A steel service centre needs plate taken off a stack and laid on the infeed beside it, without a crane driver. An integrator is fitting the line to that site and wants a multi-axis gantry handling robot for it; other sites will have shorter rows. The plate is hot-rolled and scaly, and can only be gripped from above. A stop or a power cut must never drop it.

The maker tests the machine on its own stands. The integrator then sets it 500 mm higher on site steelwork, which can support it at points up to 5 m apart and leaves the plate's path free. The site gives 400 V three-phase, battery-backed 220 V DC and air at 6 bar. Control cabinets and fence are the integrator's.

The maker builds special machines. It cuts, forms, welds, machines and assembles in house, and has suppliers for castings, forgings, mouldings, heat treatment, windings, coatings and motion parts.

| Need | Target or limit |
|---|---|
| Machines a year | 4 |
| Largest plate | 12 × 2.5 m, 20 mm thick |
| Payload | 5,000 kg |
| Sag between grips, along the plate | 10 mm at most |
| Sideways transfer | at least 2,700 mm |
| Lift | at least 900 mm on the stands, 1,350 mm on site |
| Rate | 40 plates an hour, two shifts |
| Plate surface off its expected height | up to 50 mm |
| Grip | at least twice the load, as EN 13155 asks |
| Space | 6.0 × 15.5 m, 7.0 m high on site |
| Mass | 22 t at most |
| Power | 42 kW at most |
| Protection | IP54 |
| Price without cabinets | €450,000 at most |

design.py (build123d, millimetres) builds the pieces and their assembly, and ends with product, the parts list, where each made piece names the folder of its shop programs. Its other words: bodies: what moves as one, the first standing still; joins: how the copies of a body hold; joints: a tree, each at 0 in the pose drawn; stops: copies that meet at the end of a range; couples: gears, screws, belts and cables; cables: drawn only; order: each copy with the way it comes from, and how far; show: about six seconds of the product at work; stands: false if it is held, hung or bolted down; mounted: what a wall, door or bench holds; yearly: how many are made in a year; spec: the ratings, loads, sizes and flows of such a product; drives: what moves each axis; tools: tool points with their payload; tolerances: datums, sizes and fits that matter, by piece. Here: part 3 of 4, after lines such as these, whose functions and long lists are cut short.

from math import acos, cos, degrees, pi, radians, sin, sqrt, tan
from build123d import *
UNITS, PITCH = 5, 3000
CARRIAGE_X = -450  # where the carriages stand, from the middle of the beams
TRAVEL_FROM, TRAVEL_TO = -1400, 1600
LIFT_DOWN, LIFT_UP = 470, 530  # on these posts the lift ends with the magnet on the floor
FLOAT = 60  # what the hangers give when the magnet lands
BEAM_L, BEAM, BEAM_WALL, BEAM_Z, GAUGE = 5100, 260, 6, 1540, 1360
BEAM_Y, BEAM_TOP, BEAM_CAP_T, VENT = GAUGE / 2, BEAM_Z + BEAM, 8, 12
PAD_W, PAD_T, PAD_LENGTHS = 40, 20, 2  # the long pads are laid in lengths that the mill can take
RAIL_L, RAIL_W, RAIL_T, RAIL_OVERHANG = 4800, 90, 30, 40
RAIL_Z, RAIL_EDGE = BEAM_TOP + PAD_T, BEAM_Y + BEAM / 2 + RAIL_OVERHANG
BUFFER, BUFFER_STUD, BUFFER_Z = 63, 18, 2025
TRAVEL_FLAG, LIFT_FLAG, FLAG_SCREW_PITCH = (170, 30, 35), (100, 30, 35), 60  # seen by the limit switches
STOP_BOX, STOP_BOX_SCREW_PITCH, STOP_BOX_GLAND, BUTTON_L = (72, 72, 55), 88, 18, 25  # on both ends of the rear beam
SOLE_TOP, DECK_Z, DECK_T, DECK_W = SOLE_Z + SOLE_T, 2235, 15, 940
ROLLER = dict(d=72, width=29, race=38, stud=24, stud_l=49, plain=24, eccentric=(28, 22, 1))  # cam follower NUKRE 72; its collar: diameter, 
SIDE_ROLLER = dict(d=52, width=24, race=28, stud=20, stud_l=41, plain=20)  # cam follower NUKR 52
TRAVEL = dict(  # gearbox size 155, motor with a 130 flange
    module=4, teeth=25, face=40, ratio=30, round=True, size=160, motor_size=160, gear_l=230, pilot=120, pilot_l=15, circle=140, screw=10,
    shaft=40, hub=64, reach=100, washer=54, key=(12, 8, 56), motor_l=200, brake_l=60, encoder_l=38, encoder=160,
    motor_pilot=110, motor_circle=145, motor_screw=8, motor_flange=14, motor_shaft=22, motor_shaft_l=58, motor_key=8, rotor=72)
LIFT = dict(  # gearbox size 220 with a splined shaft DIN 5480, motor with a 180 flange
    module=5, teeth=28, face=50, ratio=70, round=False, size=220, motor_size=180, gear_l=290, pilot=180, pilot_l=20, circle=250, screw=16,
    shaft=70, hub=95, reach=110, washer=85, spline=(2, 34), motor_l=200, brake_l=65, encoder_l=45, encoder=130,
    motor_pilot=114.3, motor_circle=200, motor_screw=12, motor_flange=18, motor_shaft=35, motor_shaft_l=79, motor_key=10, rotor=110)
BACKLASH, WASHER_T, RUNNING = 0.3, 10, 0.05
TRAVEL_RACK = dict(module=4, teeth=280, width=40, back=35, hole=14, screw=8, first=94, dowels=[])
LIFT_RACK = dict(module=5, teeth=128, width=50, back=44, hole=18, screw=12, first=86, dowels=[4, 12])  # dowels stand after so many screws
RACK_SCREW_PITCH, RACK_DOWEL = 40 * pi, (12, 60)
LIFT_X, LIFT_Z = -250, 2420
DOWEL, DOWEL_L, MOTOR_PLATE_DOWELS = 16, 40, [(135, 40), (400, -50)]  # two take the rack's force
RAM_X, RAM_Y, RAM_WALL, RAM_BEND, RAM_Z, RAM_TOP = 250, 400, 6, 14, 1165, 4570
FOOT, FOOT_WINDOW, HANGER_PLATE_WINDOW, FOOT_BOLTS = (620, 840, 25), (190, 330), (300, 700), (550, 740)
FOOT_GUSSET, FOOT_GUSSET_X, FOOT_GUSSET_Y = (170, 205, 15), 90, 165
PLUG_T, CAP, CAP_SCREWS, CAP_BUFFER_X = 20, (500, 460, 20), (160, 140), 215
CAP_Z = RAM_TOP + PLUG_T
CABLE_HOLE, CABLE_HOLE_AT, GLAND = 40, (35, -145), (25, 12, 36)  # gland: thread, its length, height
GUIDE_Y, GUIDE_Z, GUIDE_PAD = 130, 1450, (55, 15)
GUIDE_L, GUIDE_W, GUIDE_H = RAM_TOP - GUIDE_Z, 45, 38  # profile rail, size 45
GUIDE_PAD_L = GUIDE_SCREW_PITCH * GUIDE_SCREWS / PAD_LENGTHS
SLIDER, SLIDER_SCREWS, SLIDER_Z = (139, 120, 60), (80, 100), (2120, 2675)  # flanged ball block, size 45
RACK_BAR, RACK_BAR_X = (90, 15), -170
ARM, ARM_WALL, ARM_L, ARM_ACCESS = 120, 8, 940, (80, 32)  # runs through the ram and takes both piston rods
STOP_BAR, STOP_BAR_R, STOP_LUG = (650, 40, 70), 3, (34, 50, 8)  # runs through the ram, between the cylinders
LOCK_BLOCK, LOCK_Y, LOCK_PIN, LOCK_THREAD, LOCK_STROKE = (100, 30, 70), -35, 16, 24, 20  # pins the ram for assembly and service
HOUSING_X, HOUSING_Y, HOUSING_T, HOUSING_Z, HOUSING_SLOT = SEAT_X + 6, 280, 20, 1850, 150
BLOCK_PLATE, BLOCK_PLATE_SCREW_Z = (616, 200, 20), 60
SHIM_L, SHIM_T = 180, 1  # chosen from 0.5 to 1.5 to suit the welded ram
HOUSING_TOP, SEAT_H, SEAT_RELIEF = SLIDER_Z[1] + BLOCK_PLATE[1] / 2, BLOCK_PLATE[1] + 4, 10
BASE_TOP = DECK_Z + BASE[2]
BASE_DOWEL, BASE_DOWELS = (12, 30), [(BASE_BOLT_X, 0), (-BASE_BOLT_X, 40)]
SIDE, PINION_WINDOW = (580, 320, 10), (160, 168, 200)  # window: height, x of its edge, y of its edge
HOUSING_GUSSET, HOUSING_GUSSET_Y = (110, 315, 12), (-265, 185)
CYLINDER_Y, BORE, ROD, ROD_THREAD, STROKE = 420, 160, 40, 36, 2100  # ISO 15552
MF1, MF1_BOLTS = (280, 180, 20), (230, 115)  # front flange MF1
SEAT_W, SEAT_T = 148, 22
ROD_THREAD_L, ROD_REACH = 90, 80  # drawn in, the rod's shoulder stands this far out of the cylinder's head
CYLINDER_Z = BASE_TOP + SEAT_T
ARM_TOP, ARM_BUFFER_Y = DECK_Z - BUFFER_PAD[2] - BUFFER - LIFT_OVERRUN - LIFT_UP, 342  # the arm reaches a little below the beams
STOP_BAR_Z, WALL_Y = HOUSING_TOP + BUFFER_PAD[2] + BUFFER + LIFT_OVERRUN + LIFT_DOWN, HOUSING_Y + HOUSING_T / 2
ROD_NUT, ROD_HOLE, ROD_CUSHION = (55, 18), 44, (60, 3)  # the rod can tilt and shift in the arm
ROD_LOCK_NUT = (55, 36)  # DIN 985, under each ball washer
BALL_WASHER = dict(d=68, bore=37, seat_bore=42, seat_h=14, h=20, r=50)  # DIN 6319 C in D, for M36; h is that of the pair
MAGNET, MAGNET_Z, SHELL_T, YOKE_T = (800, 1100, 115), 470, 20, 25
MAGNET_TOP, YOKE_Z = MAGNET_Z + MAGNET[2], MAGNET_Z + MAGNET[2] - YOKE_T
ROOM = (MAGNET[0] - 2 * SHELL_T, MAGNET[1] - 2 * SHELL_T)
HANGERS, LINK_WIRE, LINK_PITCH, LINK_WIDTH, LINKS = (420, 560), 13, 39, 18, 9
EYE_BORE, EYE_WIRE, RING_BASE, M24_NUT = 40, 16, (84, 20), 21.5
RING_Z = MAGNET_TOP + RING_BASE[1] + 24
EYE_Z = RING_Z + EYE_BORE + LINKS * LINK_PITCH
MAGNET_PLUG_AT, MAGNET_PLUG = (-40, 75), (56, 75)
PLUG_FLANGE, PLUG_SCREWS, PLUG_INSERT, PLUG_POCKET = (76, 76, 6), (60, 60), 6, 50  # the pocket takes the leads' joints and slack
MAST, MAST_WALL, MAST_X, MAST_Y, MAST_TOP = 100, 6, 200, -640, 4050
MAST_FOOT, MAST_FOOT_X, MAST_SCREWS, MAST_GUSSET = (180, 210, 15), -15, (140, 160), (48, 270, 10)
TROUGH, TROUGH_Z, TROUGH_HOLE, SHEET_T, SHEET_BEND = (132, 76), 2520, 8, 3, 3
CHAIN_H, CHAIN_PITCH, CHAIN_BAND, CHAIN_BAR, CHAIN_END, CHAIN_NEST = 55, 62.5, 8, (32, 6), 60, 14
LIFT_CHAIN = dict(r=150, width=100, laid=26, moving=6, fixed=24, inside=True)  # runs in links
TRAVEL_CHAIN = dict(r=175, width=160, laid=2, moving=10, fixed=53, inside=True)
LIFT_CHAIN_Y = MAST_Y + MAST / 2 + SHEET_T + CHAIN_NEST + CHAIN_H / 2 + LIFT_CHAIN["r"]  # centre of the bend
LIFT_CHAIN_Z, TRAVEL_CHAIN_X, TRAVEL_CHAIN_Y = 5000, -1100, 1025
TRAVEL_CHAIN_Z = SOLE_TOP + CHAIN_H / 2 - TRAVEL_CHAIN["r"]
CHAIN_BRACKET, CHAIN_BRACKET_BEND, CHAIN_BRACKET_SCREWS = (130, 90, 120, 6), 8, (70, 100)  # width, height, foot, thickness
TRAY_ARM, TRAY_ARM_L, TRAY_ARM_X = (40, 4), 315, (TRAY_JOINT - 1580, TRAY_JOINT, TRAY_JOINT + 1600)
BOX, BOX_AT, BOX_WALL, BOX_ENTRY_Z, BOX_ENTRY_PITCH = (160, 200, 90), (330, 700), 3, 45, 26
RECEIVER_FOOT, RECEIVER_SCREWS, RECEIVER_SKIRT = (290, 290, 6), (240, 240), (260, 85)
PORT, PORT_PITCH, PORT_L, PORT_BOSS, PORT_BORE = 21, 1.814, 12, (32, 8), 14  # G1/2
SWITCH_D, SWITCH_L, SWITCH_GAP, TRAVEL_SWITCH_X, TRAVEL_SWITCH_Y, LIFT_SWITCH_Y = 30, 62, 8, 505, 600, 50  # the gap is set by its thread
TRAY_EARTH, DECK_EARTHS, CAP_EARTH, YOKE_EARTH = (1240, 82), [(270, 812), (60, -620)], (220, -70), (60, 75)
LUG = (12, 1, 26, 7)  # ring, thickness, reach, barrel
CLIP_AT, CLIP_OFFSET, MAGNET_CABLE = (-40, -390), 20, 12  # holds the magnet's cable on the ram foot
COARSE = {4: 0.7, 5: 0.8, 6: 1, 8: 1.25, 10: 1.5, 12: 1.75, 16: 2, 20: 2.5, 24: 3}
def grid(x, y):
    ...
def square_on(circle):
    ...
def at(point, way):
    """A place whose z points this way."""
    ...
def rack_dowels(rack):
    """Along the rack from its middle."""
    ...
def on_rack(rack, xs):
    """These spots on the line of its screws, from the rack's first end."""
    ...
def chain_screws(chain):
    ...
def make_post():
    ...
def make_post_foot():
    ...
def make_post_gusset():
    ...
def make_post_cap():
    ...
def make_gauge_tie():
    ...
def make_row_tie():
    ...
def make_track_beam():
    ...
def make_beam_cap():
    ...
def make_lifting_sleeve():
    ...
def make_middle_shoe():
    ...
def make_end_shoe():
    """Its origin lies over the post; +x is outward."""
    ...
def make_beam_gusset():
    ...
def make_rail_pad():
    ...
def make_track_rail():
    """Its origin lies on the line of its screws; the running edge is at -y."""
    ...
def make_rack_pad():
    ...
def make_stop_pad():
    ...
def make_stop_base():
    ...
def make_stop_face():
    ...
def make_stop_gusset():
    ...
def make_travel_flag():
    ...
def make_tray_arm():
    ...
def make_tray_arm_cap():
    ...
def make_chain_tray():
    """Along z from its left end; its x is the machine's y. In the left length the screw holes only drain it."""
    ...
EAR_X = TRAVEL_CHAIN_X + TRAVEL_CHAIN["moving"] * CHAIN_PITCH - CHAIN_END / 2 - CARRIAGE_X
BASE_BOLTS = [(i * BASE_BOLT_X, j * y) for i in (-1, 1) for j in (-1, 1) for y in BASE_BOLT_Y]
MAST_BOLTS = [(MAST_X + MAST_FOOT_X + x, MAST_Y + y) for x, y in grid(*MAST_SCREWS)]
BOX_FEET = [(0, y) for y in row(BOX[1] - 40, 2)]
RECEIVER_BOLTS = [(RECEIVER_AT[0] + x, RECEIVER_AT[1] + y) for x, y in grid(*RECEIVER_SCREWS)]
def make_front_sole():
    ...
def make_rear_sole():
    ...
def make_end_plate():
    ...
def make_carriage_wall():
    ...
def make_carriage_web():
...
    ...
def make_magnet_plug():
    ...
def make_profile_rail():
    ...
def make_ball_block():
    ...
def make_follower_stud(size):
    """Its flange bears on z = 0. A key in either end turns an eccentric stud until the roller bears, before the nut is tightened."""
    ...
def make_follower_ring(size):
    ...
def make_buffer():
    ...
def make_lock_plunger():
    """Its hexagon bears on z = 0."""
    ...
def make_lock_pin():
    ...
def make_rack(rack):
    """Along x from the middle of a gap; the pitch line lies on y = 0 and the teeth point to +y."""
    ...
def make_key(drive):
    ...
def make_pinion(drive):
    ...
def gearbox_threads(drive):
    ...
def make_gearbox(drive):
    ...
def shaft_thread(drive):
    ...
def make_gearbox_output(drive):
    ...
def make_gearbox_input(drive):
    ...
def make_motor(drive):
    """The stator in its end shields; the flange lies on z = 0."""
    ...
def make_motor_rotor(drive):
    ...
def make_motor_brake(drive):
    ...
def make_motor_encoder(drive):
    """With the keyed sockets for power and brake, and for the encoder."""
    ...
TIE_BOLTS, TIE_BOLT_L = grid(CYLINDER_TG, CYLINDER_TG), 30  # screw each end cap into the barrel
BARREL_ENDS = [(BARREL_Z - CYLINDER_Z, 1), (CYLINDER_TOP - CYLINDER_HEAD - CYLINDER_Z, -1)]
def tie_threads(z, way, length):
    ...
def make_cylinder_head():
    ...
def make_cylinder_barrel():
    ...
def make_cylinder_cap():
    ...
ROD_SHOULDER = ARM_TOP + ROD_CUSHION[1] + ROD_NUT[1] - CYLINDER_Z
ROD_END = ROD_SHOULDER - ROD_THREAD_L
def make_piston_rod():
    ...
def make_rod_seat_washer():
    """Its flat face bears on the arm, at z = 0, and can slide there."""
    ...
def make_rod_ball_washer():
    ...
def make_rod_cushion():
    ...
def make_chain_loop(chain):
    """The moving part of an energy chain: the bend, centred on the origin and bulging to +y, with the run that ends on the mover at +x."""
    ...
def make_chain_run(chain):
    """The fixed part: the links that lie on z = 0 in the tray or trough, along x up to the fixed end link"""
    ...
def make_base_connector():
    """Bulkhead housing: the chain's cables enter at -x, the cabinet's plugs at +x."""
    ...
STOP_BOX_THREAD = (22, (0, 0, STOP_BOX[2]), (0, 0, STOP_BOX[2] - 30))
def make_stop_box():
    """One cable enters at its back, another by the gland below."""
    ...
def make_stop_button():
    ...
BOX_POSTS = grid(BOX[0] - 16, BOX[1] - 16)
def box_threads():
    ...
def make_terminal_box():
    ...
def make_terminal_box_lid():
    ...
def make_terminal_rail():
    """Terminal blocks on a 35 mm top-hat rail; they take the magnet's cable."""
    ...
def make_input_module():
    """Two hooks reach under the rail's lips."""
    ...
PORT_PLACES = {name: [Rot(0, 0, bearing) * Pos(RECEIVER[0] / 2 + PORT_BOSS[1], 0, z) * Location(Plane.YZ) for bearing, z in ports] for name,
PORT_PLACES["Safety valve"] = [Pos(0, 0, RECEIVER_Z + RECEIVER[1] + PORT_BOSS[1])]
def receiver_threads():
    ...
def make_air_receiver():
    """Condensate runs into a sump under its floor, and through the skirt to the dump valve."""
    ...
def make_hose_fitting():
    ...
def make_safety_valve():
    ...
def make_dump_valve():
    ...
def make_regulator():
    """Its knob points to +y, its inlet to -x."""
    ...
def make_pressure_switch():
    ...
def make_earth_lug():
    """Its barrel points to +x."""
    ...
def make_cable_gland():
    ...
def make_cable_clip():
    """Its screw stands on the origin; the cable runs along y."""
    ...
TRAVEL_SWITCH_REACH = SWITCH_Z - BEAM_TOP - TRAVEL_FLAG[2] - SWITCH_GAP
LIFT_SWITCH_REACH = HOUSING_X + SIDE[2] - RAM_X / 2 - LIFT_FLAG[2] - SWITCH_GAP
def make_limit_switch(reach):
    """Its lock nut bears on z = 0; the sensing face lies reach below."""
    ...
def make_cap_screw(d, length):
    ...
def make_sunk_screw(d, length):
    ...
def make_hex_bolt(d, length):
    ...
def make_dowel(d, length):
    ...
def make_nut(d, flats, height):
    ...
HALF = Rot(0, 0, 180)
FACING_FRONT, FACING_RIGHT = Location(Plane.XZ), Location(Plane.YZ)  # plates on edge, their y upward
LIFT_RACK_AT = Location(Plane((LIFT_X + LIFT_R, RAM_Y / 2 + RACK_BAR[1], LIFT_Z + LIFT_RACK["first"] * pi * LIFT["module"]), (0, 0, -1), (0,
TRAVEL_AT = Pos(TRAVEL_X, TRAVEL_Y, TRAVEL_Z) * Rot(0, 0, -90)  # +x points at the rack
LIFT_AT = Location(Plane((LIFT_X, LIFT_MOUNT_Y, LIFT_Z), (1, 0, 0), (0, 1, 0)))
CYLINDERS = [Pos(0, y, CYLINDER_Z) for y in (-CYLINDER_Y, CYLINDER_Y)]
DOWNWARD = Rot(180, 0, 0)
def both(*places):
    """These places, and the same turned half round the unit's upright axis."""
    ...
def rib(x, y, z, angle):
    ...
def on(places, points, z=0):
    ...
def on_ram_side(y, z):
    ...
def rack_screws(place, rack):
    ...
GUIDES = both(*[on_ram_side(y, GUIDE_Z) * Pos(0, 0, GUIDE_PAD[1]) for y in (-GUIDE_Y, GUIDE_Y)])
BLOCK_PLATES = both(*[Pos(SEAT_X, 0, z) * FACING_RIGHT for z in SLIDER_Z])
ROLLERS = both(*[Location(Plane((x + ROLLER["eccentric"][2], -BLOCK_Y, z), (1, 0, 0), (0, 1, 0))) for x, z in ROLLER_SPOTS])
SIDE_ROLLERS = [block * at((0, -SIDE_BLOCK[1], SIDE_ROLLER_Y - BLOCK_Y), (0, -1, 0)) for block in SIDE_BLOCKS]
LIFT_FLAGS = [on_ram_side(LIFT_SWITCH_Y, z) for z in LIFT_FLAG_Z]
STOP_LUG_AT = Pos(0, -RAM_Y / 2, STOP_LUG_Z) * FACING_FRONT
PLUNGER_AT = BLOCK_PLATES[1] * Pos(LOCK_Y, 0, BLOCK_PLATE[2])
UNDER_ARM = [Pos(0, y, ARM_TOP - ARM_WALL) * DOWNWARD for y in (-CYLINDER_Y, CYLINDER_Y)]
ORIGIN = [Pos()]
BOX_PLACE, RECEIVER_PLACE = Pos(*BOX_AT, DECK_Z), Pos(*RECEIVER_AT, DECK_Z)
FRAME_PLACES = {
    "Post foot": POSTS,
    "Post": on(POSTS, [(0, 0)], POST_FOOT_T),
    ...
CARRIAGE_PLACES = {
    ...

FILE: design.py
    "Rear wall": [Pos(0, HOUSING_Y + HOUSING_T, HOUSING_Z) * FACING_FRONT],
    "Left wall": [Pos(-HOUSING_X - SIDE[2], 0, BASE_TOP) * FACING_RIGHT],
    "Right wall": [Pos(HOUSING_X, 0, BASE_TOP) * FACING_RIGHT],
    "Housing base": [Pos(0, 0, DECK_Z)],
    "Housing gusset": both(*[rib(-HOUSING_X - SIDE[2], y, BASE_TOP, 180) for y in HOUSING_GUSSET_Y]),
    "Cylinder seat": on(CYLINDERS, [(0, 0)], -SEAT_T),
    "Housing bolt": on(ORIGIN, BASE_BOLTS, BASE_TOP),
    "Housing dowel": on(ORIGIN, BASE_DOWELS, BASE_TOP - BASE_DOWEL[1]),
    "Buffer pad": both(Pos(0, -WALL_Y, HOUSING_TOP)) + both(Pos(0, -ARM_BUFFER_Y, DECK_Z) * DOWNWARD),
    "Seat shim": on(BLOCK_PLATES, [(-WALL_Y, 0), (WALL_Y, 0)], -SHIM_T),
    "Block plate": [BLOCK_PLATES[0], *BLOCK_PLATES[2:]],
    "Lock plate": [BLOCK_PLATES[1]],
    "Lock plunger": [PLUNGER_AT],
    "Block plate screw": on(BLOCK_PLATES, BLOCK_PLATE_BOLTS, BLOCK_PLATE[2]),
    "Ball block": on(GUIDES, [(z - GUIDE_Z, 0) for z in SLIDER_Z]),
    "Ball block screw": on(BLOCK_PLATES, SLIDER_BOLTS, BLOCK_PLATE[2]),
    "Motor plate": [LIFT_AT],
    "Motor plate screw": on([LIFT_AT], MOTOR_PLATE_BOLTS),
    "Motor plate dowel": on([LIFT_AT], MOTOR_PLATE_DOWELS, -DOWEL_L),
    "Lift gearbox screw": [place * DOWNWARD for place in on([LIFT_AT], LIFT_GEARBOX_SCREWS, LIFT_GEARBOX_SCREW_Z)],
    "Lift limit switch": [at((HOUSING_X + SIDE[2], LIFT_SWITCH_Y, LIFT_Z), (1, 0, 0))],
    "Balancer cylinder head": CYLINDERS,
    "Balancer cylinder barrel": CYLINDERS,
    "Balancer cylinder cap": CYLINDERS,
    "Cylinder screw": on(CYLINDERS, grid(*MF1_BOLTS), MF1[2]),
    "Cable post foot": [Pos(MAST_X + MAST_FOOT_X, MAST_Y, DECK_Z)],
    "Cable post": [Pos(MAST_X, MAST_Y, MAST_Z)],
    "Cable post gusset": [rib(MAST_X - MAST / 2, MAST_Y - MAST / 4, MAST_Z, 180)],
    "Chain trough": [Pos(MAST_X, MAST_Y + MAST / 2, TROUGH_Z)],
    "Cable post screw": on(ORIGIN, MAST_BOLTS, MAST_Z),
    "Lift chain run": [Location(Plane((MAST_X, MAST_Y + MAST / 2 + SHEET_T, MAST_TOP), (0, 0, -1), (0, 1, 0)))],
    "Travel chain loop": [Location(Plane((TRAVEL_CHAIN_X - CARRIAGE_X, TRAVEL_CHAIN_Y, TRAVEL_CHAIN_Z), (0, 0, 1), (0, -1, 0)))],
    "Trough screw": [at((MAST_X + x, MAST_Y + MAST / 2 + SHEET_T + CHAIN_BAR[1], LIFT_CHAIN_FIXED_Z), (0, 1, 0)) for x in chain_screws(LIFT_CHAIN)],
    "Ear screw": on(ORIGIN, [(EAR_X, TRAVEL_CHAIN_Y + y) for y in chain_screws(TRAVEL_CHAIN)], SOLE_TOP + CHAIN_BAR[1]),
    "Terminal box": [BOX_PLACE],
    "Terminal box lid": [BOX_PLACE * Pos(0, 0, BOX[2])],
    "Lid screw": on([BOX_PLACE], BOX_POSTS, BOX[2] + 8),
    "Terminal rail": [BOX_PLACE * Pos(0, 0, BOX_WALL)],
    "Input module": [BOX_PLACE * Pos(0, 0, BOX_WALL)],
    "Air receiver": [RECEIVER_PLACE],
    "Receiver screw": on(ORIGIN, RECEIVER_BOLTS, DECK_Z + RECEIVER_FOOT[2]),
    **{name: [RECEIVER_PLACE * place for place in places] for name, places in PORT_PLACES.items()},
    "Deck screw": on([BOX_PLACE], BOX_FEET, BOX_WALL),
}

RAM_PLACES = {
    "Ram half": both(Pos(0, -RAM_Y / 2, RAM_Z)),
    "Guide pad": on(GUIDES, [(GUIDE_L - (k + 0.5) * GUIDE_PAD_L, 0) for k in range(PAD_LENGTHS)], -GUIDE_PAD[1]),
    "Profile rail": GUIDES,
    "Profile rail screw": on(GUIDES, [(x, 0) for x in GUIDE_HOLES], GUIDE_H - 17),
    "Rack bar": on([LIFT_RACK_AT], on_rack(LIFT_RACK, [0]), -RACK_BAR[1]),
    "Lift rack": [LIFT_RACK_AT],
    "Lift rack screw": rack_screws(LIFT_RACK_AT, LIFT_RACK),
    "Lift rack dowel": on([LIFT_RACK_AT], on_rack(LIFT_RACK, rack_dowels(LIFT_RACK)), -RACK_BAR[1]),
    "Lift flag": LIFT_FLAGS,
    "Flag screw": on(LIFT_FLAGS, FLAG_SCREWS, LIFT_FLAG[2]),
    "Lock block": [on_ram_side(LOCK_Y, SLIDER_Z[1])],
    "Stop bar": [Pos(0, 0, STOP_BAR_Z) * Rot(0, 0, 90)],
    "Stop bar lug": [STOP_LUG_AT],
    "Stop bar screw": [STOP_LUG_AT * Pos(0, 0, STOP_LUG[2])],
    "Rod arm": [Pos(0, ARM_L / 2, ARM_TOP - ARM / 2) * FACING_FRONT],
    "Rod arm cap": both(Pos(0, -ARM_L / 2, ARM_TOP - ARM / 2) * FACING_FRONT),
    "Balancer piston rod": CYLINDERS,
    "Rod seat washer": UNDER_ARM,
    "Rod ball washer": UNDER_ARM,
    "Rod cushion": on(CYLINDERS, [(0, 0)], ARM_TOP - CYLINDER_Z),
    "Rod nut": on(CYLINDERS, [(0, 0)], ROD_SHOULDER - ROD_NUT[1]),
    "Rod lock nut": on(UNDER_ARM, [(0, 0)], BALL_WASHER["h"]),
    "Lift buffer": both(Pos(0, -ARM_BUFFER_Y, ARM_TOP)) + both(Pos(0, -WALL_Y, STOP_BAR_Z) * DOWNWARD) + both(Pos(CAP_BUFFER_X, 0, CAP_Z) * DOWNWARD),
    "Buffer nut": both(Pos(0, -ARM_BUFFER_Y, ARM_TOP - ARM_WALL) * DOWNWARD),
    "Ram foot": [Pos(0, 0, RAM_Z - FOOT[2])],
    "Foot gusset": both(*[rib(RAM_X / 2, j * FOOT_GUSSET_Y, RAM_Z, 0) for j in (-1, 1)], *[rib(i * FOOT_GUSSET_X, -RAM_Y / 2, RAM_Z, -90) for i in (-1, 1)]),
    "Hanger plate": [Pos(0, 0, RAM_Z - 2 * FOOT[2])],
    "Hanger plate screw": on(ORIGIN, grid(*FOOT_BOLTS), RAM_Z),
    "Ram plug": [Pos(0, 0, RAM_TOP)],
    "Ram cap": [Pos(0, 0, CAP_Z)],
    "Ram cap screw": on(ORIGIN, grid(*CAP_SCREWS), CAP_Z + CAP[2]),
    "Cable gland": [Pos(*CABLE_HOLE_AT, CAP_Z + CAP[2])],
    "Cable clip": [Pos(*CLIP_AT, RAM_Z)],
    "Clip screw": [Pos(*CLIP_AT, RAM_Z + 2)],
    "Ram earth lug": [Pos(*CAP_EARTH, CAP_Z + CAP[2]) * Rot(0, 0, -90)],
    "Chain bracket": [Pos(CHAIN_BRACKET_X, CHAIN_BRACKET_Y, CAP_Z + CAP[2])],
    "Chain bracket screw": on(ORIGIN, CHAIN_BRACKET_BOLTS, CAP_Z + CAP[2] + CHAIN_BRACKET[3]),
    "Lift chain loop": [Pos(MAST_X, LIFT_CHAIN_Y, LIFT_CHAIN_Z) * FACING_RIGHT],
    "Chain end screw": [at((MAST_X + x, CHAIN_BRACKET_Y + CHAIN_BRACKET[3] + CHAIN_BAR[1], LIFT_CHAIN_MOVING_Z), (0, 1, 0)) for x in chain_screws(LIFT_CHAIN)],
}

MAGNET_PLACES = {
    "Magnet yoke": [Pos(0, 0, YOKE_Z)],
    "Long pole": both(Pos((ROOM[0] + SHELL_T) / 2, 0, MAGNET_Z) * Rot(0, 0, 90)),
    "Short pole": both(Pos(0, -(ROOM[1] + SHELL_T) / 2, MAGNET_Z)),
    "Magnet core": [Pos(0, y, MAGNET_Z) for y in CORE_Y],
    "Magnet guard": [Pos(0, 0, GUARD_Z)],
    "Coil former": [Pos(0, y, FORMER_Z) for y in CORE_Y],
    "Magnet coil": [Pos(0, y, FORMER_Z) for y in CORE_Y],
    "Potting": [Pos(0, 0, FORMER_Z)],
    "Magnet plug": [Pos(*MAGNET_PLUG_AT, MAGNET_TOP)],
    "Plug screw": on(ORIGIN, PLUG_BOLTS, MAGNET_TOP + PLUG_FLANGE[2]),
    "Magnet earth lug": [Pos(*YOKE_EARTH, MAGNET_TOP) * HALF],
    "Load ring": on(ORIGIN, grid(*HANGERS), MAGNET_TOP),
    "Hanger chain": on(ORIGIN, grid(*HANGERS), RING_Z + EYE_BORE / 2),
    "Hanger eye bolt": on(ORIGIN, grid(*HANGERS), EYE_Z),
    "Hanger nut": on(ORIGIN, grid(*HANGERS), RAM_Z),
    "Hanger lock nut": on(ORIGIN, grid(*HANGERS), RAM_Z + M24_NUT),
}

for places, tube, length in ((FRAME_PLACES, "Tray arm", TRAY_ARM_L), (CARRIAGE_PLACES, "Cable post", MAST_TOP - MAST_Z)):
    places[f"{tube} cap"] = on(places[tube], [(0, 0)], length)

EARTHED = {"Frame": FRAME_PLACES, "Deck": CARRIAGE_PLACES, "Ram": RAM_PLACES, "Magnet": MAGNET_PLACES}
for link, places in EARTHED.items():
    places[f"{link} earth screw"] = on(places[f"{link} earth lug"], [(0, 0)], LUG[1])

MOVING_PLACES = {"Cam follower ring": ROLLERS, "Side follower ring": SIDE_ROLLERS, "Travel key": [TRAVEL_AT], "Lock pin": [PLUNGER_AT]}
DRIVES = {"Travel": (TRAVEL, TRAVEL_AT), "Lift": (LIFT, LIFT_AT)}
for axis, (drive, place) in DRIVES.items():
    motor = place * Pos(0, 0, drive["gear_l"])
    CARRIAGE_PLACES |= {f"{axis} gearbox": [place], f"{axis} motor": [motor], f"{axis} motor brake": [motor], f"{axis} motor encoder": [motor],
                        f"{axis} motor screw": on([motor], square_on(drive["motor_circle"]), drive["motor_flange"])}
    MOVING_PLACES |= {f"{axis} gearbox output": [place], f"{axis} pinion": [place],
                       f"{axis} pinion washer": [place * Pos(0, 0, WASHER_T - drive["reach"]) * DOWNWARD],
                       f"{axis} pinion screw": [place * Pos(0, 0, -drive["reach"]) * DOWNWARD],
                       f"{axis} gearbox input": [place], f"{axis} motor rotor": [motor]}

PLACES = FRAME_PLACES | {name: [Pos(CARRIAGE_X, 0, 0) * place for place in places]
                         for name, places in (CARRIAGE_PLACES | RAM_PLACES | MAGNET_PLACES | MOVING_PLACES).items()}
ROW_TIES = [Pos(0, (unit + 0.5) * PITCH, 0) * place for unit in range(UNITS - 1) for place in FRAME_PLACES["Gauge tie"]]
OPEN_ENDS = [(0, -1), (UNITS - 1, 1)]  # no tie lies under these outer bolts

# Screws in tapped holes go in with medium-strength thread lock, which also seals those of the magnet; earth screws go in dry.
SCREWS = {  # standard, thread, length
    "Post bolt": ("ISO4017", 20, 60), "Rail screw": ("ISO10642", 12, 45), "Travel rack screw": ("ISO4762", 8, 45),
    "Stop screw": ("ISO4762", 16, 40), "Tray screw": ("ISO4762", 6, 16), "Roller block screw": ("ISO4762", 16, 45),
    "Drive flange screw": ("ISO4762", 12, 35), "Travel gearbox screw": ("ISO4017", 10, 35), "Travel motor screw": ("ISO4762", 8, 30),
    "Travel pinion screw": ("ISO10642", 12, 35), "Housing bolt": ("ISO4762", 12, 30), "Block plate screw": ("ISO4762", 10, 40),
    "Ball block screw": ("ISO4762", 12, 35), "Motor plate screw": ("ISO4762", 16, 45), "Lift gearbox screw": ("ISO4762", 16, 35),
    "Lift motor screw": ("ISO4762", 12, 35), "Lift pinion screw": ("ISO10642", 12, 35), "Cylinder screw": ("ISO4762", 16, 40),
    "Cable post screw": ("ISO4762", 12, 30), "Trough screw": ("ISO4762", 6, 16), "Ear screw": ("ISO4762", 6, 16),
    "Lid screw": ("ISO4762", 5, 20), "Deck screw": ("ISO4762", 6, 16), "Profile rail screw": ("ISO4762", 12, 35),
    "Lift rack screw": ("ISO4762", 12, 55), "Hanger plate screw": ("ISO4762", 16, 45), "Ram cap screw": ("ISO4762", 16, 40),
    "Chain bracket screw": ("ISO4762", 10, 25), "Chain end screw": ("ISO4762", 6, 12), "Plug screw": ("ISO4762", 6, 16),
    "Clip screw": ("ISO4762", 6, 12), "Stop box screw": ("ISO4762", 5, 12), "Scraper screw": ("ISO4762", 6, 12),
    "Receiver screw": ("ISO4762", 12, 25), "Flag screw": ("ISO10642", 8, 45), "Stop bar screw": ("ISO4762", 10, 16),
} | {f"{link} earth screw": ("ISO4762", 6, 12) for link in EARTHED}


def copies(name, piece):
    """All copies of a piece, unit after unit."""
    return [Pos(0, unit * PITCH, 0) * place * piece for unit in range(UNITS) for place in PLACES[name]]


def screws(name):
    standard, d, length = SCREWS[name]
    return copies(name, {"ISO4762": make_cap_screw, "ISO10642": make_sunk_screw, "ISO4017": make_hex_bolt}[standard](d, length))


def post_bolts():
    """At the two ends of the row no tie lies under the outer bolts."""
    bolt, places = make_hex_bolt(*SCREWS["Post bolt"][1:]), []
    for unit in range(UNITS):
        for place in PLACES["Post bolt"]:
            x, y, z = place.position
            places.append(Pos(x, y + unit * PITCH, BEAM_Z if any(unit == end and side * y > BEAM_Y for end, side in OPEN_ENDS) else z))
    return [place * bolt for place in places]


if __name__ == "__main__":
    row_tie = make_row_tie()
    assembly = Compound(children=[
        *copies("Post foot", make_post_foot()),  # Post foot
        *copies("Post", make_post()),  # Post
        *copies("Post gusset", make_post_gusset()),  # Post gusset
        *copies("Post cap", make_post_cap()),  # Post cap
        *post_bolts(),  # Post bolt
        *copies("Post nut", make_nut(20, 30, 18)),  # Post nut
        *copies("Gauge tie", make_gauge_tie()),  # Gauge tie
        *[place * row_tie for place in ROW_TIES],  # Row tie
        *copies("Track beam", make_track_beam()),  # Track beam
        *copies("Beam cap", make_beam_cap()),  # Beam cap
        *copies("Lifting sleeve", make_lifting_sleeve()),  # Lifting sleeve
        *copies("Middle shoe", make_middle_shoe()),  # Middle shoe
        *copies("End shoe", make_end_shoe()),  # End shoe
        *copies("Beam gusset", make_beam_gusset()),  # Beam gusset
        *copies("Rail pad", make_rail_pad()),  # Rail pad
        *copies("Track rail", make_track_rail()),  # Track rail
        *screws("Rail screw"),  # Rail screw
        *copies("Rack pad", make_rack_pad()),  # Rack pad
        *copies("Travel rack", make_rack(TRAVEL_RACK)),  # Travel rack
        *screws("Travel rack screw"),  # Travel rack screw
        *copies("Stop pad", make_stop_pad()),  # Stop pad
        *copies("Stop base", make_stop_base()),  # Stop base
        *copies("Stop face", make_stop_face()),  # Stop face
        *copies("Stop gusset", make_stop_gusset()),  # Stop gusset
        *screws("Stop screw"),  # Stop screw
        *copies("Travel buffer", make_buffer()),  # Travel buffer
        *copies("Travel flag", make_travel_flag()),  # Travel flag
        *copies("Tray arm", make_tray_arm()),  # Tray arm
        *copies("Tray arm cap", make_tray_arm_cap()),  # Tray arm cap
        *copies("Chain tray", make_chain_tray()),  # Chain tray
        *copies("Travel chain run", make_chain_run(TRAVEL_CHAIN)),  # Travel chain run
        *copies("Travel chain loop", make_chain_loop(TRAVEL_CHAIN)),  # Travel chain loop
        *screws("Tray screw"),  # Tray screw
        *copies("Tray nut", make_nut(6, 10, 7)),  # Tray nut
        *copies("Base connector", make_base_connector()),  # Base connector
        *copies("Stop button box", make_stop_box()),  # Stop button box
        *screws("Stop box screw"),  # Stop box screw
        *copies("Emergency stop button", make_stop_button()),  # Emergency stop button
        *copies("Frame earth lug", make_earth_lug()),  # Frame earth lug
        *screws("Frame earth screw"),  # Frame earth screw
        *copies("Front sole", make_front_sole()),  # Front sole
        *copies("Rear sole", make_rear_sole()),  # Rear sole
        *copies("End plate", make_end_plate()),  # End plate
        *copies("Carriage wall", make_carriage_wall()),  # Carriage wall
        *copies("Carriage web", make_carriage_web()),  # Carriage web
        *copies("Carriage rib", make_carriage_rib()),  # Carriage rib
        *copies("Deck", make_deck()),  # Deck
        *copies("Striker", make_striker()),  # Striker
        *copies("Cable duct", make_cable_duct()),  # Cable duct
        *copies("End roller block", make_end_roller_block()),  # End roller block
        *copies("Side roller block", make_side_roller_block()),  # Side roller block
        *copies("Middle roller block", make_middle_roller_block()),  # Middle roller block
        *screws("Roller block screw"),  # Roller block screw
        *copies("Rail scraper", make_rail_scraper()),  # Rail scraper
        *screws("Scraper screw"),  # Scraper screw
        *copies("Cam follower stud", make_follower_stud(ROLLER)),  # Cam follower stud
        *copies("Cam follower nut", make_nut(24, 36, 12)),  # Cam follower nut
        *copies("Side follower stud", make_follower_stud(SIDE_ROLLER)),  # Side follower stud
        *copies("Drive flange", make_drive_flange()),  # Drive flange
        *screws("Drive flange screw"),  # Drive flange screw
        *screws("Travel gearbox screw"),  # Travel gearbox screw
        *copies("Switch bracket", make_switch_bracket()),  # Switch bracket
        *copies("Travel limit switch", make_limit_switch(TRAVEL_SWITCH_REACH)),  # Travel limit switch
        *copies("Front wall", make_front_wall()),  # Front wall
        *copies("Rear wall", make_rear_wall()),  # Rear wall
        *copies("Left wall", make_left_wall()),  # Left wall
        *copies("Right wall", make_right_wall()),  # Right wall
        *copies("Housing base", make_housing_base()),  # Housing base
        *copies("Housing gusset", make_housing_gusset()),  # Housing gusset
        *copies("Cylinder seat", make_cylinder_seat()),  # Cylinder seat
        *screws("Housing bolt"),  # Housing bolt
        *copies("Housing dowel", make_dowel(*BASE_DOWEL)),  # Housing dowel
        *copies("Buffer pad", make_buffer_pad()),  # Buffer pad
        *copies("Seat shim", make_seat_shim()),  # Seat shim
        *copies("Block plate", make_block_plate()),  # Block plate
        *copies("Lock plate", make_lock_plate()),  # Lock plate
        *copies("Lock plunger", make_lock_plunger()),  # Lock plunger
        *copies("Lock pin", make_lock_pin()),  # Lock pin
        *screws("Block plate screw"),  # Block plate screw
        *copies("Ball block", make_ball_block()),  # Ball block
        *screws("Ball block screw"),  # Ball block screw
        *copies("Motor plate", make_motor_plate()),  # Motor plate
        *screws("Motor plate screw"),  # Motor plate screw
        *copies("Motor plate dowel", make_dowel(DOWEL, DOWEL_L)),  # Motor plate dowel
        *screws("Lift gearbox screw"),  # Lift gearbox screw
        *copies("Lift limit switch", make_limit_switch(LIFT_SWITCH_REACH)),  # Lift limit switch
        *copies("Balancer cylinder head", make_cylinder_head()),  # Balancer cylinder head
        *copies("Balancer cylinder barrel", make_cylinder_barrel()),  # Balancer cylinder barrel
        *copies("Balancer cylinder cap", make_cylinder_cap()),  # Balancer cylinder cap
        *screws("Cylinder screw"),  # Cylinder screw
        *copies("Cable post foot", make_cable_post_foot()),  # Cable post foot
        *copies("Cable post", make_cable_post()),  # Cable post
        *copies("Cable post cap", make_cable_post_cap()),  # Cable post cap
        *copies("Cable post gusset", make_cable_post_gusset()),  # Cable post gusset
        *copies("Chain trough", make_chain_trough()),  # Chain trough
        *screws("Cable post screw"),  # Cable post screw
        *copies("Lift chain run", make_chain_run(LIFT_CHAIN)),  # Lift chain run
        *copies("Lift chain loop", make_chain_loop(LIFT_CHAIN)),  # Lift chain loop
        *screws("Trough screw"),  # Trough screw
        *screws("Ear screw"),  # Ear screw
        *copies("Terminal box", make_terminal_box()),  # Terminal box
        *copies("Terminal box lid", make_terminal_box_lid()),  # Terminal box lid
        *screws("Lid screw"),  # Lid screw
        *copies("Terminal rail", make_terminal_rail()),  # Terminal rail
        *copies("Input module", make_input_module()),  # Input module
        *copies("Air receiver", make_air_receiver()),  # Air receiver
        *screws("Receiver screw"),  # Receiver screw
        *copies("Air regulator", make_regulator()),  # Air regulator
        *copies("Dump valve", make_dump_valve()),  # Dump valve
        *copies("Safety valve", make_safety_valve()),  # Safety valve
        *copies("Pressure switch", make_pressure_switch()),  # Pressure switch
        *copies("Hose fitting", make_hose_fitting()),  # Hose fitting
        *screws("Deck screw"),  # Deck screw
        *copies("Deck earth lug", make_earth_lug()),  # Deck earth lug
        *screws("Deck earth screw"),  # Deck earth screw
        *copies("Travel gearbox", make_gearbox(TRAVEL)),  # Travel gearbox
        *copies("Travel motor", make_motor(TRAVEL)),  # Travel motor
        *copies("Travel motor brake", make_motor_brake(TRAVEL)),  # Travel motor brake
        *copies("Travel motor encoder", make_motor_encoder(TRAVEL)),  # Travel motor encoder
        *screws("Travel motor screw"),  # Travel motor screw
        *copies("Lift gearbox", make_gearbox(LIFT)),  # Lift gearbox
        *copies("Lift motor", make_motor(LIFT)),  # Lift motor
        *copies("Lift motor brake", make_motor_brake(LIFT)),  # Lift motor brake
        *copies("Lift motor encoder", make_motor_encoder(LIFT)),  # Lift motor encoder
        *screws("Lift motor screw"),  # Lift motor screw
        *copies("Ram half", make_ram_half()),  # Ram half
        *copies("Guide pad", make_guide_pad()),  # Guide pad
        *copies("Profile rail", make_profile_rail()),  # Profile rail
        *screws("Profile rail screw"),  # Profile rail screw
        *copies("Rack bar", make_rack_bar()),  # Rack bar
        *copies("Lift rack", make_rack(LIFT_RACK)),  # Lift rack
        *screws("Lift rack screw"),  # Lift rack screw
        *copies("Lift rack dowel", make_dowel(*RACK_DOWEL)),  # Lift rack dowel
        *copies("Lift flag", make_lift_flag()),  # Lift flag
        *screws("Flag screw"),  # Flag screw
        *copies("Lock block", make_lock_block()),  # Lock block
        *copies("Stop bar", make_stop_bar()),  # Stop bar
        *copies("Stop bar lug", make_stop_bar_lug()),  # Stop bar lug
        *screws("Stop bar screw"),  # Stop bar screw
        *copies("Rod arm", make_rod_arm()),  # Rod arm
        *copies("Rod arm cap", make_rod_arm_cap()),  # Rod arm cap
        *copies("Balancer piston rod", make_piston_rod()),  # Balancer piston rod
        *copies("Rod seat washer", make_rod_seat_washer()),  # Rod seat washer
        *copies("Rod ball washer", make_rod_ball_washer()),  # Rod ball washer
        *copies("Rod cushion", make_rod_cushion()),  # Rod cushion
        *copies("Rod nut", make_nut(ROD_THREAD, *ROD_NUT)),  # Rod nut
        *copies("Rod lock nut", make_nut(ROD_THREAD, *ROD_LOCK_NUT)),  # Rod lock nut
        *copies("Lift buffer", make_buffer()),  # Lift buffer
        *copies("Buffer nut", make_nut(12, 18, 6)),  # Buffer nut
        *copies("Ram foot", make_ram_foot()),  # Ram foot
        *copies("Foot gusset", make_foot_gusset()),  # Foot gusset
        *copies("Hanger plate", make_hanger_plate()),  # Hanger plate
        *screws("Hanger plate screw"),  # Hanger plate screw
        *copies("Ram plug", make_ram_plug()),  # Ram plug
        *copies("Ram cap", make_ram_cap()),  # Ram cap
        *screws("Ram cap screw"),  # Ram cap screw
        *copies("Cable gland", make_cable_gland()),  # Cable gland
        *copies("Cable clip", make_cable_clip()),  # Cable clip
        *screws("Clip screw"),  # Clip screw
        *copies("Chain bracket", make_chain_bracket()),  # Chain bracket
        *screws("Chain bracket screw"),  # Chain bracket screw
        *screws("Chain end screw"),  # Chain end screw
        *copies("Ram earth lug", make_earth_lug()),  # Ram earth lug
        *screws("Ram earth screw"),  # Ram earth screw
        *copies("Hanger eye bolt", make_eye_bolt()),  # Hanger eye bolt
        *copies("Hanger nut", make_nut(24, 36, M24_NUT)),  # Hanger nut
        *copies("Hanger lock nut", make_nut(24, 36, 12)),  # Hanger lock nut
        *copies("Hanger chain", make_hanger_chain()),  # Hanger chain
        *copies("Magnet yoke", make_magnet_yoke()),  # Magnet yoke
        *copies("Long pole", make_long_pole()),  # Long pole
        *copies("Short pole", make_short_pole()),  # Short pole
        *copies("Magnet core", make_magnet_core()),  # Magnet core
        *copies("Magnet guard", make_magnet_guard()),  # Magnet guard
        *copies("Coil former", make_coil_former()),  # Coil former
        *copies("Magnet coil", make_magnet_coil()),  # Magnet coil
        *copies("Potting", make_potting()),  # Potting
        *copies("Magnet plug", make_magnet_plug()),  # Magnet plug
        *screws("Plug screw"),  # Plug screw
        *copies("Load ring", make_load_ring()),  # Load ring
        *copies("Magnet earth lug", make_earth_lug()),  # Magnet earth lug
        *screws("Magnet earth screw"),  # Magnet earth screw
        *copies("Cam follower ring", make_follower_ring(ROLLER)),  # Cam follower ring
        *copies("Side follower ring", make_follower_ring(SIDE_ROLLER)),  # Side follower ring
        *copies("Travel gearbox output", make_gearbox_output(TRAVEL)),  # Travel gearbox output
        *copies("Travel key", make_key(TRAVEL)),  # Travel key
        *copies("Travel pinion", make_pinion(TRAVEL)),  # Travel pinion
        *copies("Travel pinion washer", make_travel_pinion_washer()),  # Travel pinion washer
        *screws("Travel pinion screw"),  # Travel pinion screw
        *copies("Travel gearbox input", make_gearbox_input(TRAVEL)),  # Travel gearbox input
        *copies("Travel motor rotor", make_motor_rotor(TRAVEL)),  # Travel motor rotor
        *copies("Lift gearbox output", make_gearbox_output(LIFT)),  # Lift gearbox output
        *copies("Lift pinion", make_pinion(LIFT)),  # Lift pinion
        *copies("Lift pinion washer", make_lift_pinion_washer()),  # Lift pinion washer
        *screws("Lift pinion screw"),  # Lift pinion screw
        *copies("Lift gearbox input", make_gearbox_input(LIFT)),  # Lift gearbox input
        *copies("Lift motor rotor", make_motor_rotor(LIFT)),  # Lift motor rotor
    ])

# ================================================================ the product
RED, YELLOW, OXIDE, BLACK = "#f5483a paint", "#f7c400 paint", "#5e3c34 paint", "blackened steel"
S235, S355, C45 = "mild steel S235", "structural steel S355", "steel C45"
MADE = {
    (S235, OXIDE): ["Post foot", "Post", "Post gusset", "Post cap"],
    (S235, RED): ["Gauge tie", "Row tie", "Travel flag", "Lift flag", "Tray arm", "Chain tray", "Cable duct", "Cable post foot", "Cable post",
                  "Cable post gusset", "Chain trough", "Chain bracket", "Tray arm cap", "Cable post cap", "Rod arm cap", "Switch bracket"],
    (S355, RED): ["Track beam", "Beam cap", "Lifting sleeve", "Middle shoe", "End shoe", "Beam gusset", "Rail pad", "Rack pad", "Stop pad",
                  "Stop base", "Stop face", "Stop gusset", "Front sole", "Rear sole", "End plate", "Carriage wall", "Carriage web",
                  "Carriage rib", "Deck", "Striker", "Drive flange", "Front wall", "Rear wall", "Left wall", "Right wall", "Housing base",
                  "Housing gusset", "Cylinder seat", "Ram half", "Guide pad", "Rack bar", "Rod arm", "Ram foot", "Foot gusset", "Ram plug", "Ram cap",
                  "Buffer pad", "Stop bar", "Stop bar lug", "Lock block"],
    (S355, YELLOW): ["Hanger plate"],
    (S355, "black paint"): ["Block plate", "Lock plate", "Motor plate"],
    ("alloy steel 42CrMo4", "steel"): ["Track rail"],
    (C45, BLACK): ["End roller block", "Side roller block", "Middle roller block", "Travel pinion washer", "Lift pinion washer"],
    (S235, YELLOW): ["Magnet yoke", "Long pole", "Short pole", "Magnet core"],
    ("stainless steel 304", YELLOW): ["Magnet guard"],
    ("stainless steel 304", "stainless steel"): ["Seat shim", "Rail scraper"],
}


def folder(name):
    return name.lower().replace(" ", "_")


def thread(male, d, start, end, pitch=None):
    return {"male": male, "d": d, "pitch": pitch or COARSE[d], "from": list(start), "to": list(end)}


def female(threads):
    return [thread(False, *hole) for hole in threads]


def stud(d, z0, z1, pitch=None):
    return [thread(True, d, (0, 0, z0), (0, 0, z1), pitch)]


def bought(name, finish, grams, material="steel", **more):
    return {"bought": name, "finish": finish, "grams": grams, "material": material, **more}


FOLLOWER = "cam follower NUKRE 72, sealed roller bearing on an eccentric M24 x 1.5 stud"
SIDE_FOLLOWER = "cam follower NUKR 52, sealed roller bearing on an M20 x 1.5 stud"
GUIDE = "profile rail size 45 with two sealed ball blocks HGW45CA"
CYLINDER = f"air cylinder ISO 15552, bore {BORE}, stroke {STROKE}, cushioned, 6 bar, with flange MF1 and a rod thread {ROD_THREAD_L} long"
HANGER = "chain hanger 13 mm grade 80 with M24 eye bolt and M24 swivel load ring"
TRAVEL_CARRIER = "energy chain 40 x 144, bend radius 175, with end links"
LIFT_CARRIER = "energy chain 40 x 84, bend radius 150, 53 links of 62.5 with its end links"
ENCLOSURE = "terminal box IP66 160 x 200 x 100 with lid, glands, top-hat rail and terminal blocks"
PLUNGER = "indexing plunger M24 x 2, hardened pin 16, stroke 20, with rest position"
BALL_WASHERS = "spherical washer with seat DIN 6319 C and D for M36, hardened, greased"
WINDING = "magnet coil 73 V DC 700 W, aluminium strip wound with insulating paper on a mica former, class H, tested at 2.5 kV"
PORT_STUD = stud(PORT, 0, -PORT_L, PORT_PITCH)
PU_BUFFER = bought(f"polyurethane buffer {BUFFER} x {BUFFER} with M12 stud", "#e8204a plastic", 250, "TPU", threads=stud(12, 0, -BUFFER_STUD))
SWITCH = "inductive limit switch M30 x 1.5, range 15, 24 V PNP, normally closed, with lock nut and M12 plug"
BOUGHT = {
    "Post nut": {"bought": "ISO4032 M20"}, "Cam follower nut": {"bought": "ISO4035 M24x1.5"},
    "Tray nut": {"bought": "ISO7040 M6"}, "Buffer nut": {"bought": "ISO4035 M12"}, "Motor plate dowel": {"bought": f"ISO2338 {DOWEL}x{DOWEL_L}"},
    "Housing dowel": {"bought": "ISO2338 {}x{}".format(*BASE_DOWEL)}, "Lift rack dowel": {"bought": "ISO2338 {}x{}".format(*RACK_DOWEL)},
    **{f"{link} earth lug": bought("crimped ring terminal M6 for 6 mm2, tinned, on a bare spot", "tin", 3, "copper") for link in EARTHED},
    "Cable gland": bought("cable gland M25 x 1.5 for 9 to 17 mm, IP68", "black plastic", 25, "PA6", threads=stud(GLAND[0], 0, -GLAND[1], 1.5)),
    "Cable clip": bought("rubber-lined P-clip DIN 3016, 12 x 15", "zinc steel", 12),
    "Hanger nut": {"bought": "ISO4032 M24"}, "Hanger lock nut": {"bought": "ISO4035 M24"},
    "Rod nut": bought("piston rod nut M36 x 2", "zinc steel", 220, threads=[thread(False, ROD_THREAD, (0, 0, 0), (0, 0, ROD_NUT[1]), 2)]),
    "Rod lock nut": bought("self-locking nut DIN 985 M36 x 2, class 8, with nylon insert", "zinc steel", 415, threads=[thread(False, ROD_THREAD, (0, 0, 0), (0, 0, ROD_LOCK_NUT[1]), 2)]),
    "Rod seat washer": bought(BALL_WASHERS, BLACK, 190), "Rod ball washer": bought(BALL_WASHERS, BLACK, 180),
    "Rod cushion": bought("rubber washer 60 x 37 x 3", "black rubber", 7, "rubber NBR"),
    "Lock plunger": bought(PLUNGER, BLACK, 110, threads=stud(LOCK_THREAD, 0, -BLOCK_PLATE[2], 2)), "Lock pin": bought(PLUNGER, BLACK, 160),

    "Travel rack": bought("rack module 4, 40 wide, hardened and ground", "steel", 37800),
    "Lift rack": bought("rack module 5, 50 wide, hardened and ground", "steel", 33400),
    "Travel pinion": bought("pinion module 4, 25 teeth, case-hardened and ground, bore 40 with keyway", "steel", 2500),
    "Lift pinion": bought("pinion module 5, 28 teeth, case-hardened and ground, splined bore DIN 5480 N70 x 2 x 34", "steel", 5500),
    "Travel key": bought("parallel key DIN 6885 A 12 x 8 x 56", "steel", 40),
    "Cam follower stud": bought(FOLLOWER, BLACK, 510, threads=stud(ROLLER["stud"], -ROLLER["plain"], -ROLLER["stud_l"], 1.5)),
    "Cam follower ring": bought(FOLLOWER, "steel", 620),
    "Side follower stud": bought(SIDE_FOLLOWER, BLACK, 210, threads=stud(SIDE_ROLLER["stud"], -SIDE_ROLLER["plain"], -SIDE_ROLLER["stud_l"], 1.5)),
    "Side follower ring": bought(SIDE_FOLLOWER, "steel", 260),
    "Profile rail": bought(GUIDE, "steel", 32500),
    "Ball block": bought(GUIDE, "steel", 2730, threads=female([(12, (x, y, SLIDER[2]), (x, y, SLIDER[2] - 18)) for x, y in grid(*SLIDER_SCREWS)])),
    "Balancer cylinder head": bought(CYLINDER, "#23262e paint", 11000, "aluminium", threads=[thread(True, *bolt) for bolt in tie_threads(*BARREL_ENDS[0], TIE_BOLT_L)]),
    "Balancer cylinder barrel": bought(CYLINDER, "aluminium", 26000, "aluminium", threads=female([hole for end in BARREL_ENDS for hole in tie_threads(*end, TIE_BOLT_L + 5)])),
    "Balancer cylinder cap": bought(CYLINDER, "#23262e paint", 4500, "aluminium", threads=[thread(True, *bolt) for bolt in tie_threads(*BARREL_ENDS[1], TIE_BOLT_L)]),
    "Balancer piston rod": bought(CYLINDER, "chrome", 26500, threads=stud(ROD_THREAD, ROD_END + ROD_THREAD_L, ROD_END, 2)),
    "Travel buffer": PU_BUFFER, "Lift buffer": PU_BUFFER,
    "Travel chain run": bought(TRAVEL_CARRIER, "#2a2d33 plastic", 6900, "PA6-GF30"), "Travel chain loop": bought(TRAVEL_CARRIER, "#2a2d33 plastic", 2500, "PA6-GF30"),
    "Lift chain run": bought(LIFT_CARRIER, "black plastic", 2200, "PA6-GF30"), "Lift chain loop": bought(LIFT_CARRIER, "black plastic", 3200, "PA6-GF30"),
    "Base connector": bought("bulkhead connector IP65, size 24B, keyed: 400 V 40 A, 220 V DC, signal and air modules", "grey paint", 2200, "aluminium"),
    "Stop button box": bought("enclosure IP65 for one 22 mm button, with glands", "yellow plastic", 160, "PC", threads=[thread(False, *STOP_BOX_THREAD, 1.5)]),
    "Emergency stop button": bought("emergency stop button 22 mm, two normally closed contacts", "red plastic", 80, "PA6", threads=stud(22, 0, -BUTTON_L, 1.5)),
    "Terminal box": bought(ENCLOSURE, "light grey paint", 1100, "aluminium", threads=female(box_threads())),
    "Terminal box lid": bought(ENCLOSURE, "light grey paint", 450, "aluminium"),
    "Terminal rail": bought(ENCLOSURE, "grey plastic", 150, "PA6"),
    "Input module": bought("fieldbus input module 24 V, 8 channels, for top-hat rail", "#2f6f4f plastic", 140, "PC"),
    "Air receiver": bought("upright air receiver 100 L, 11 bar, EN 286-1, with G1/2 sockets and bottom drain", RED, 45000, threads=[thread(False, *port, PORT_PITCH) for port in receiver_threads()]),
    "Air regulator": bought("air regulator G1/2, 0.5 to 7 bar, non-relieving, with check valve", "aluminium", 700, "aluminium", threads=PORT_STUD),
    "Dump valve": bought("lockable ball valve G1/2 with silencer", "chrome", 350, "brass", threads=PORT_STUD),
    "Safety valve": bought("safety valve G1/2, set to 6 bar", "brass", 200, "brass", threads=PORT_STUD),
    "Pressure switch": bought("pressure switch G1/2, 0 to 10 bar, 24 V PNP, with M12 plug", "stainless steel", 200, threads=PORT_STUD),
    "Hose fitting": bought("hose fitting G1/2 for hose 22 x 16", "chrome", 90, "brass", threads=PORT_STUD),
    "Travel limit switch": bought(SWITCH, "chrome", 150, threads=stud(SWITCH_D, 0, -TRAVEL_SWITCH_REACH, 1.5)),
    "Lift limit switch": bought(SWITCH, "chrome", 150, threads=stud(SWITCH_D, 0, -LIFT_SWITCH_REACH, 1.5)),
    "Hanger eye bolt": bought(HANGER, BLACK, 800, threads=stud(24, RAM_Z - EYE_Z - 15, EYE_SHANK[1])),
    "Hanger chain": bought(HANGER, BLACK, 1300),
    "Load ring": bought(HANGER, BLACK, 1000, threads=stud(24, 0, 1 - YOKE_T)),
    "Magnet coil": bought(WINDING, "aluminium", 27000, "aluminium"), "Coil former": bought(WINDING, "#b9a77c plastic", 3000, "mica"),
    "Potting": bought("flame-retardant epoxy potting resin", "#3a2a1a plastic", 26000, "epoxy"),
    "Magnet plug": bought("flanged socket with keyed plug, 250 V DC 25 A, IP67, metal shell with a leading earth contact and a gasket", "black paint", 400, "aluminium"),
}
for axis, gearbox, motor, grams in (
        ("Travel", "planetary gearbox size 155, 30:1, 450 N m, sealed", "AC servo motor 400 V 2 kW, 6.4 N m, 3000 rpm, IP65, with thermal protector, 24 V brake 12 N m and multi-turn absolute encoder", (12000, 5500, 700, 6500, 2300, 1800, 600)),
        ("Lift", "planetary gearbox size 220, 70:1, 1800 N m, tapered roller bearings for 50 kN radial, splined shaft, sealed", "AC servo motor 400 V 4.4 kW, 28.4 N m, 1500 rpm, IP65, with thermal protector, 24 V brake 43 N m and multi-turn absolute encoder", (36000, 19000, 1500, 12000, 5500, 5000, 700))):
    drive = DRIVES[axis][0]
    BOUGHT |= {
        f"{axis} gearbox": bought(gearbox, "#23262e paint", grams[0], threads=female(gearbox_threads(drive))),
        f"{axis} gearbox output": bought(gearbox, "steel", grams[1], threads=female(shaft_thread(drive))),
        f"{axis} gearbox input": bought(gearbox, "steel", grams[2]),
        f"{axis} motor": bought(motor, "#1b1e26 paint", grams[3]), f"{axis} motor rotor": bought(motor, "steel", grams[4]),
        f"{axis} motor brake": bought(motor, "#1b1e26 paint", grams[5]), f"{axis} motor encoder": bought(motor, "#1b1e26 paint", grams[6])}
BOUGHT |= {name: {"bought": f"{standard} M{d}x{length}"} for name, (standard, d, length) in SCREWS.items()}

X, Y, Z, NX, NY, NZ = [1, 0, 0], [0, 1, 0], [0, 0, 1], [-1, 0, 0], [0, -1, 0], [0, 0, -1]


class Unit:
    """Names the copies, bodies and points of one of the five units."""

    def __init__(self, index):
        self.index, self.n = index, index + 1

    def all(self, *names):
        return [f"{name}-{self.index * len(PLACES[name]) + k + 1}" for name in names for k in range(len(PLACES[name]))]

    def one(self, name, k=0):
        return self.all(name)[k]

    def share(self, name, k, of):
        """The k-th of so many equal shares of a piece's copies."""
        size = len(PLACES[name]) // of
        return self.all(name)[k * size:(k + 1) * size]

    def name(self, what):
        return what if what == "frame" else f"{what} {self.n}"

    def point(self, x, y, z, moving=True):
        return [x + CARRIAGE_X * moving, y + self.index * PITCH, z]

    def origin(self, name, k=0):
        return self.point(*PLACES[name][k].position, moving=False)

    def way(self, name, k=0):
        """The direction of the copy's own z."""
        return [round(v) for v in Plane(PLACES[name][k]).z_dir]


ROW = [Unit(index) for index in range(UNITS)]
ROLLING = [("Cam follower", k, f"roller {'abcdefghij'[k]}") for k in range(len(ROLLERS))] + [("Side follower", k, f"side roller {'abcd'[k]}") for k in range(len(SIDE_ROLLERS))]


def bodies(u):
    found = {u.name("carriage"): u.all(*CARRIAGE_PLACES), u.name("ram"): u.all(*RAM_PLACES), u.name("magnet"): u.all(*MAGNET_PLACES)}
    for axis in DRIVES:
        found[u.name(f"{axis.lower()} pinion")] = u.all(*[f"{axis} {name}" for name in ("gearbox output", "pinion", "pinion washer", "pinion screw")])
        found[u.name(f"{axis.lower()} rotor")] = u.all(f"{axis} gearbox input", f"{axis} motor rotor")
    found[u.name("travel pinion")] += u.all("Travel key")
    return found | {u.name("lock"): u.all("Lock pin")} | {u.name(body): [u.one(f"{kind} ring", k)] for kind, k, body in ROLLING}


def joints(u):
    def hinge(body, piece, k=0):
        return {"name": u.name(body), "type": "hinge", "on": u.name("carriage"), "moves": u.name(body), "at": u.origin(piece, k), "axis": u.way(piece, k)}

    return [
        {"name": u.name("travel"), "type": "slide", "on": "frame", "moves": u.name("carriage"), "at": u.point(0, 0, RAIL_Z + RAIL_T), "axis": X,
         "range": [TRAVEL_FROM - CARRIAGE_X, TRAVEL_TO - CARRIAGE_X]},
        # The drive's torque tells the controller when the magnet has landed. The float is longer than the way to the buffers and into them,
        # so the ram never presses the magnet on the floor. The buffers under the cap carry the ram when the stop bar is out, for shipping.
        {"name": u.name("lift"), "type": "slide", "on": u.name("carriage"), "moves": u.name("ram"), "at": u.point(0, 0, LIFT_Z), "axis": Z, "range": [-LIFT_DOWN, LIFT_UP]},
        {"name": u.name("float"), "type": "slide", "on": u.name("ram"), "moves": u.name("magnet"), "at": u.point(0, 0, MAGNET_TOP), "axis": Z, "range": [0, FLOAT],
         "holds_by": "load"},
        {"name": u.name("lock"), "type": "slide", "on": u.name("carriage"), "moves": u.name("lock"), "at": u.origin("Lock pin"), "axis": NX, "range": [0, LOCK_STROKE],
         "holds_by": u.all("Lock pin", "Lock plunger")},  # goes in with the lift at 0
        *[hinge(f"{axis.lower()} {part}", f"{axis} gearbox") for axis in DRIVES for part in ("pinion", "rotor")],
        *[hinge(body, f"{kind} ring", k) for kind, k, body in ROLLING]]


def couples(u):
    found = []
    for axis, (drive, _) in DRIVES.items():
        joint = axis.lower()
        found += [{"follows": u.name(f"{joint} pinion"), "drive": u.name(joint), "ratio": -degrees(2 / (drive["module"] * drive["teeth"])), "between": u.all(f"{axis} pinion", f"{axis} rack")},
                  {"follows": u.name(f"{joint} rotor"), "drive": u.name(f"{joint} pinion"), "ratio": drive["ratio"], "between": u.all(f"{axis} gearbox input", f"{axis} gearbox output"), "unit": True}]
    for kind, k, body in ROLLING:
        spot = PLACES[f"{kind} ring"][k].position
        if spot.Z > RAIL_Z + 2 * RAIL_T:
            found.append({"follows": u.name(body), "drive": u.name("travel"), "between": [u.one(f"{kind} ring", k), u.one("Track rail", spot.Y > 0)], "friction": True})
    return found


def put(names, way=None, travel=100, **more):
    step = {"put": [names] if isinstance(names, str) else names, **more}
    return step | {"from": way, "travel": travel} if way else step


def group(name, steps):
    return {"group": name, "steps": steps}
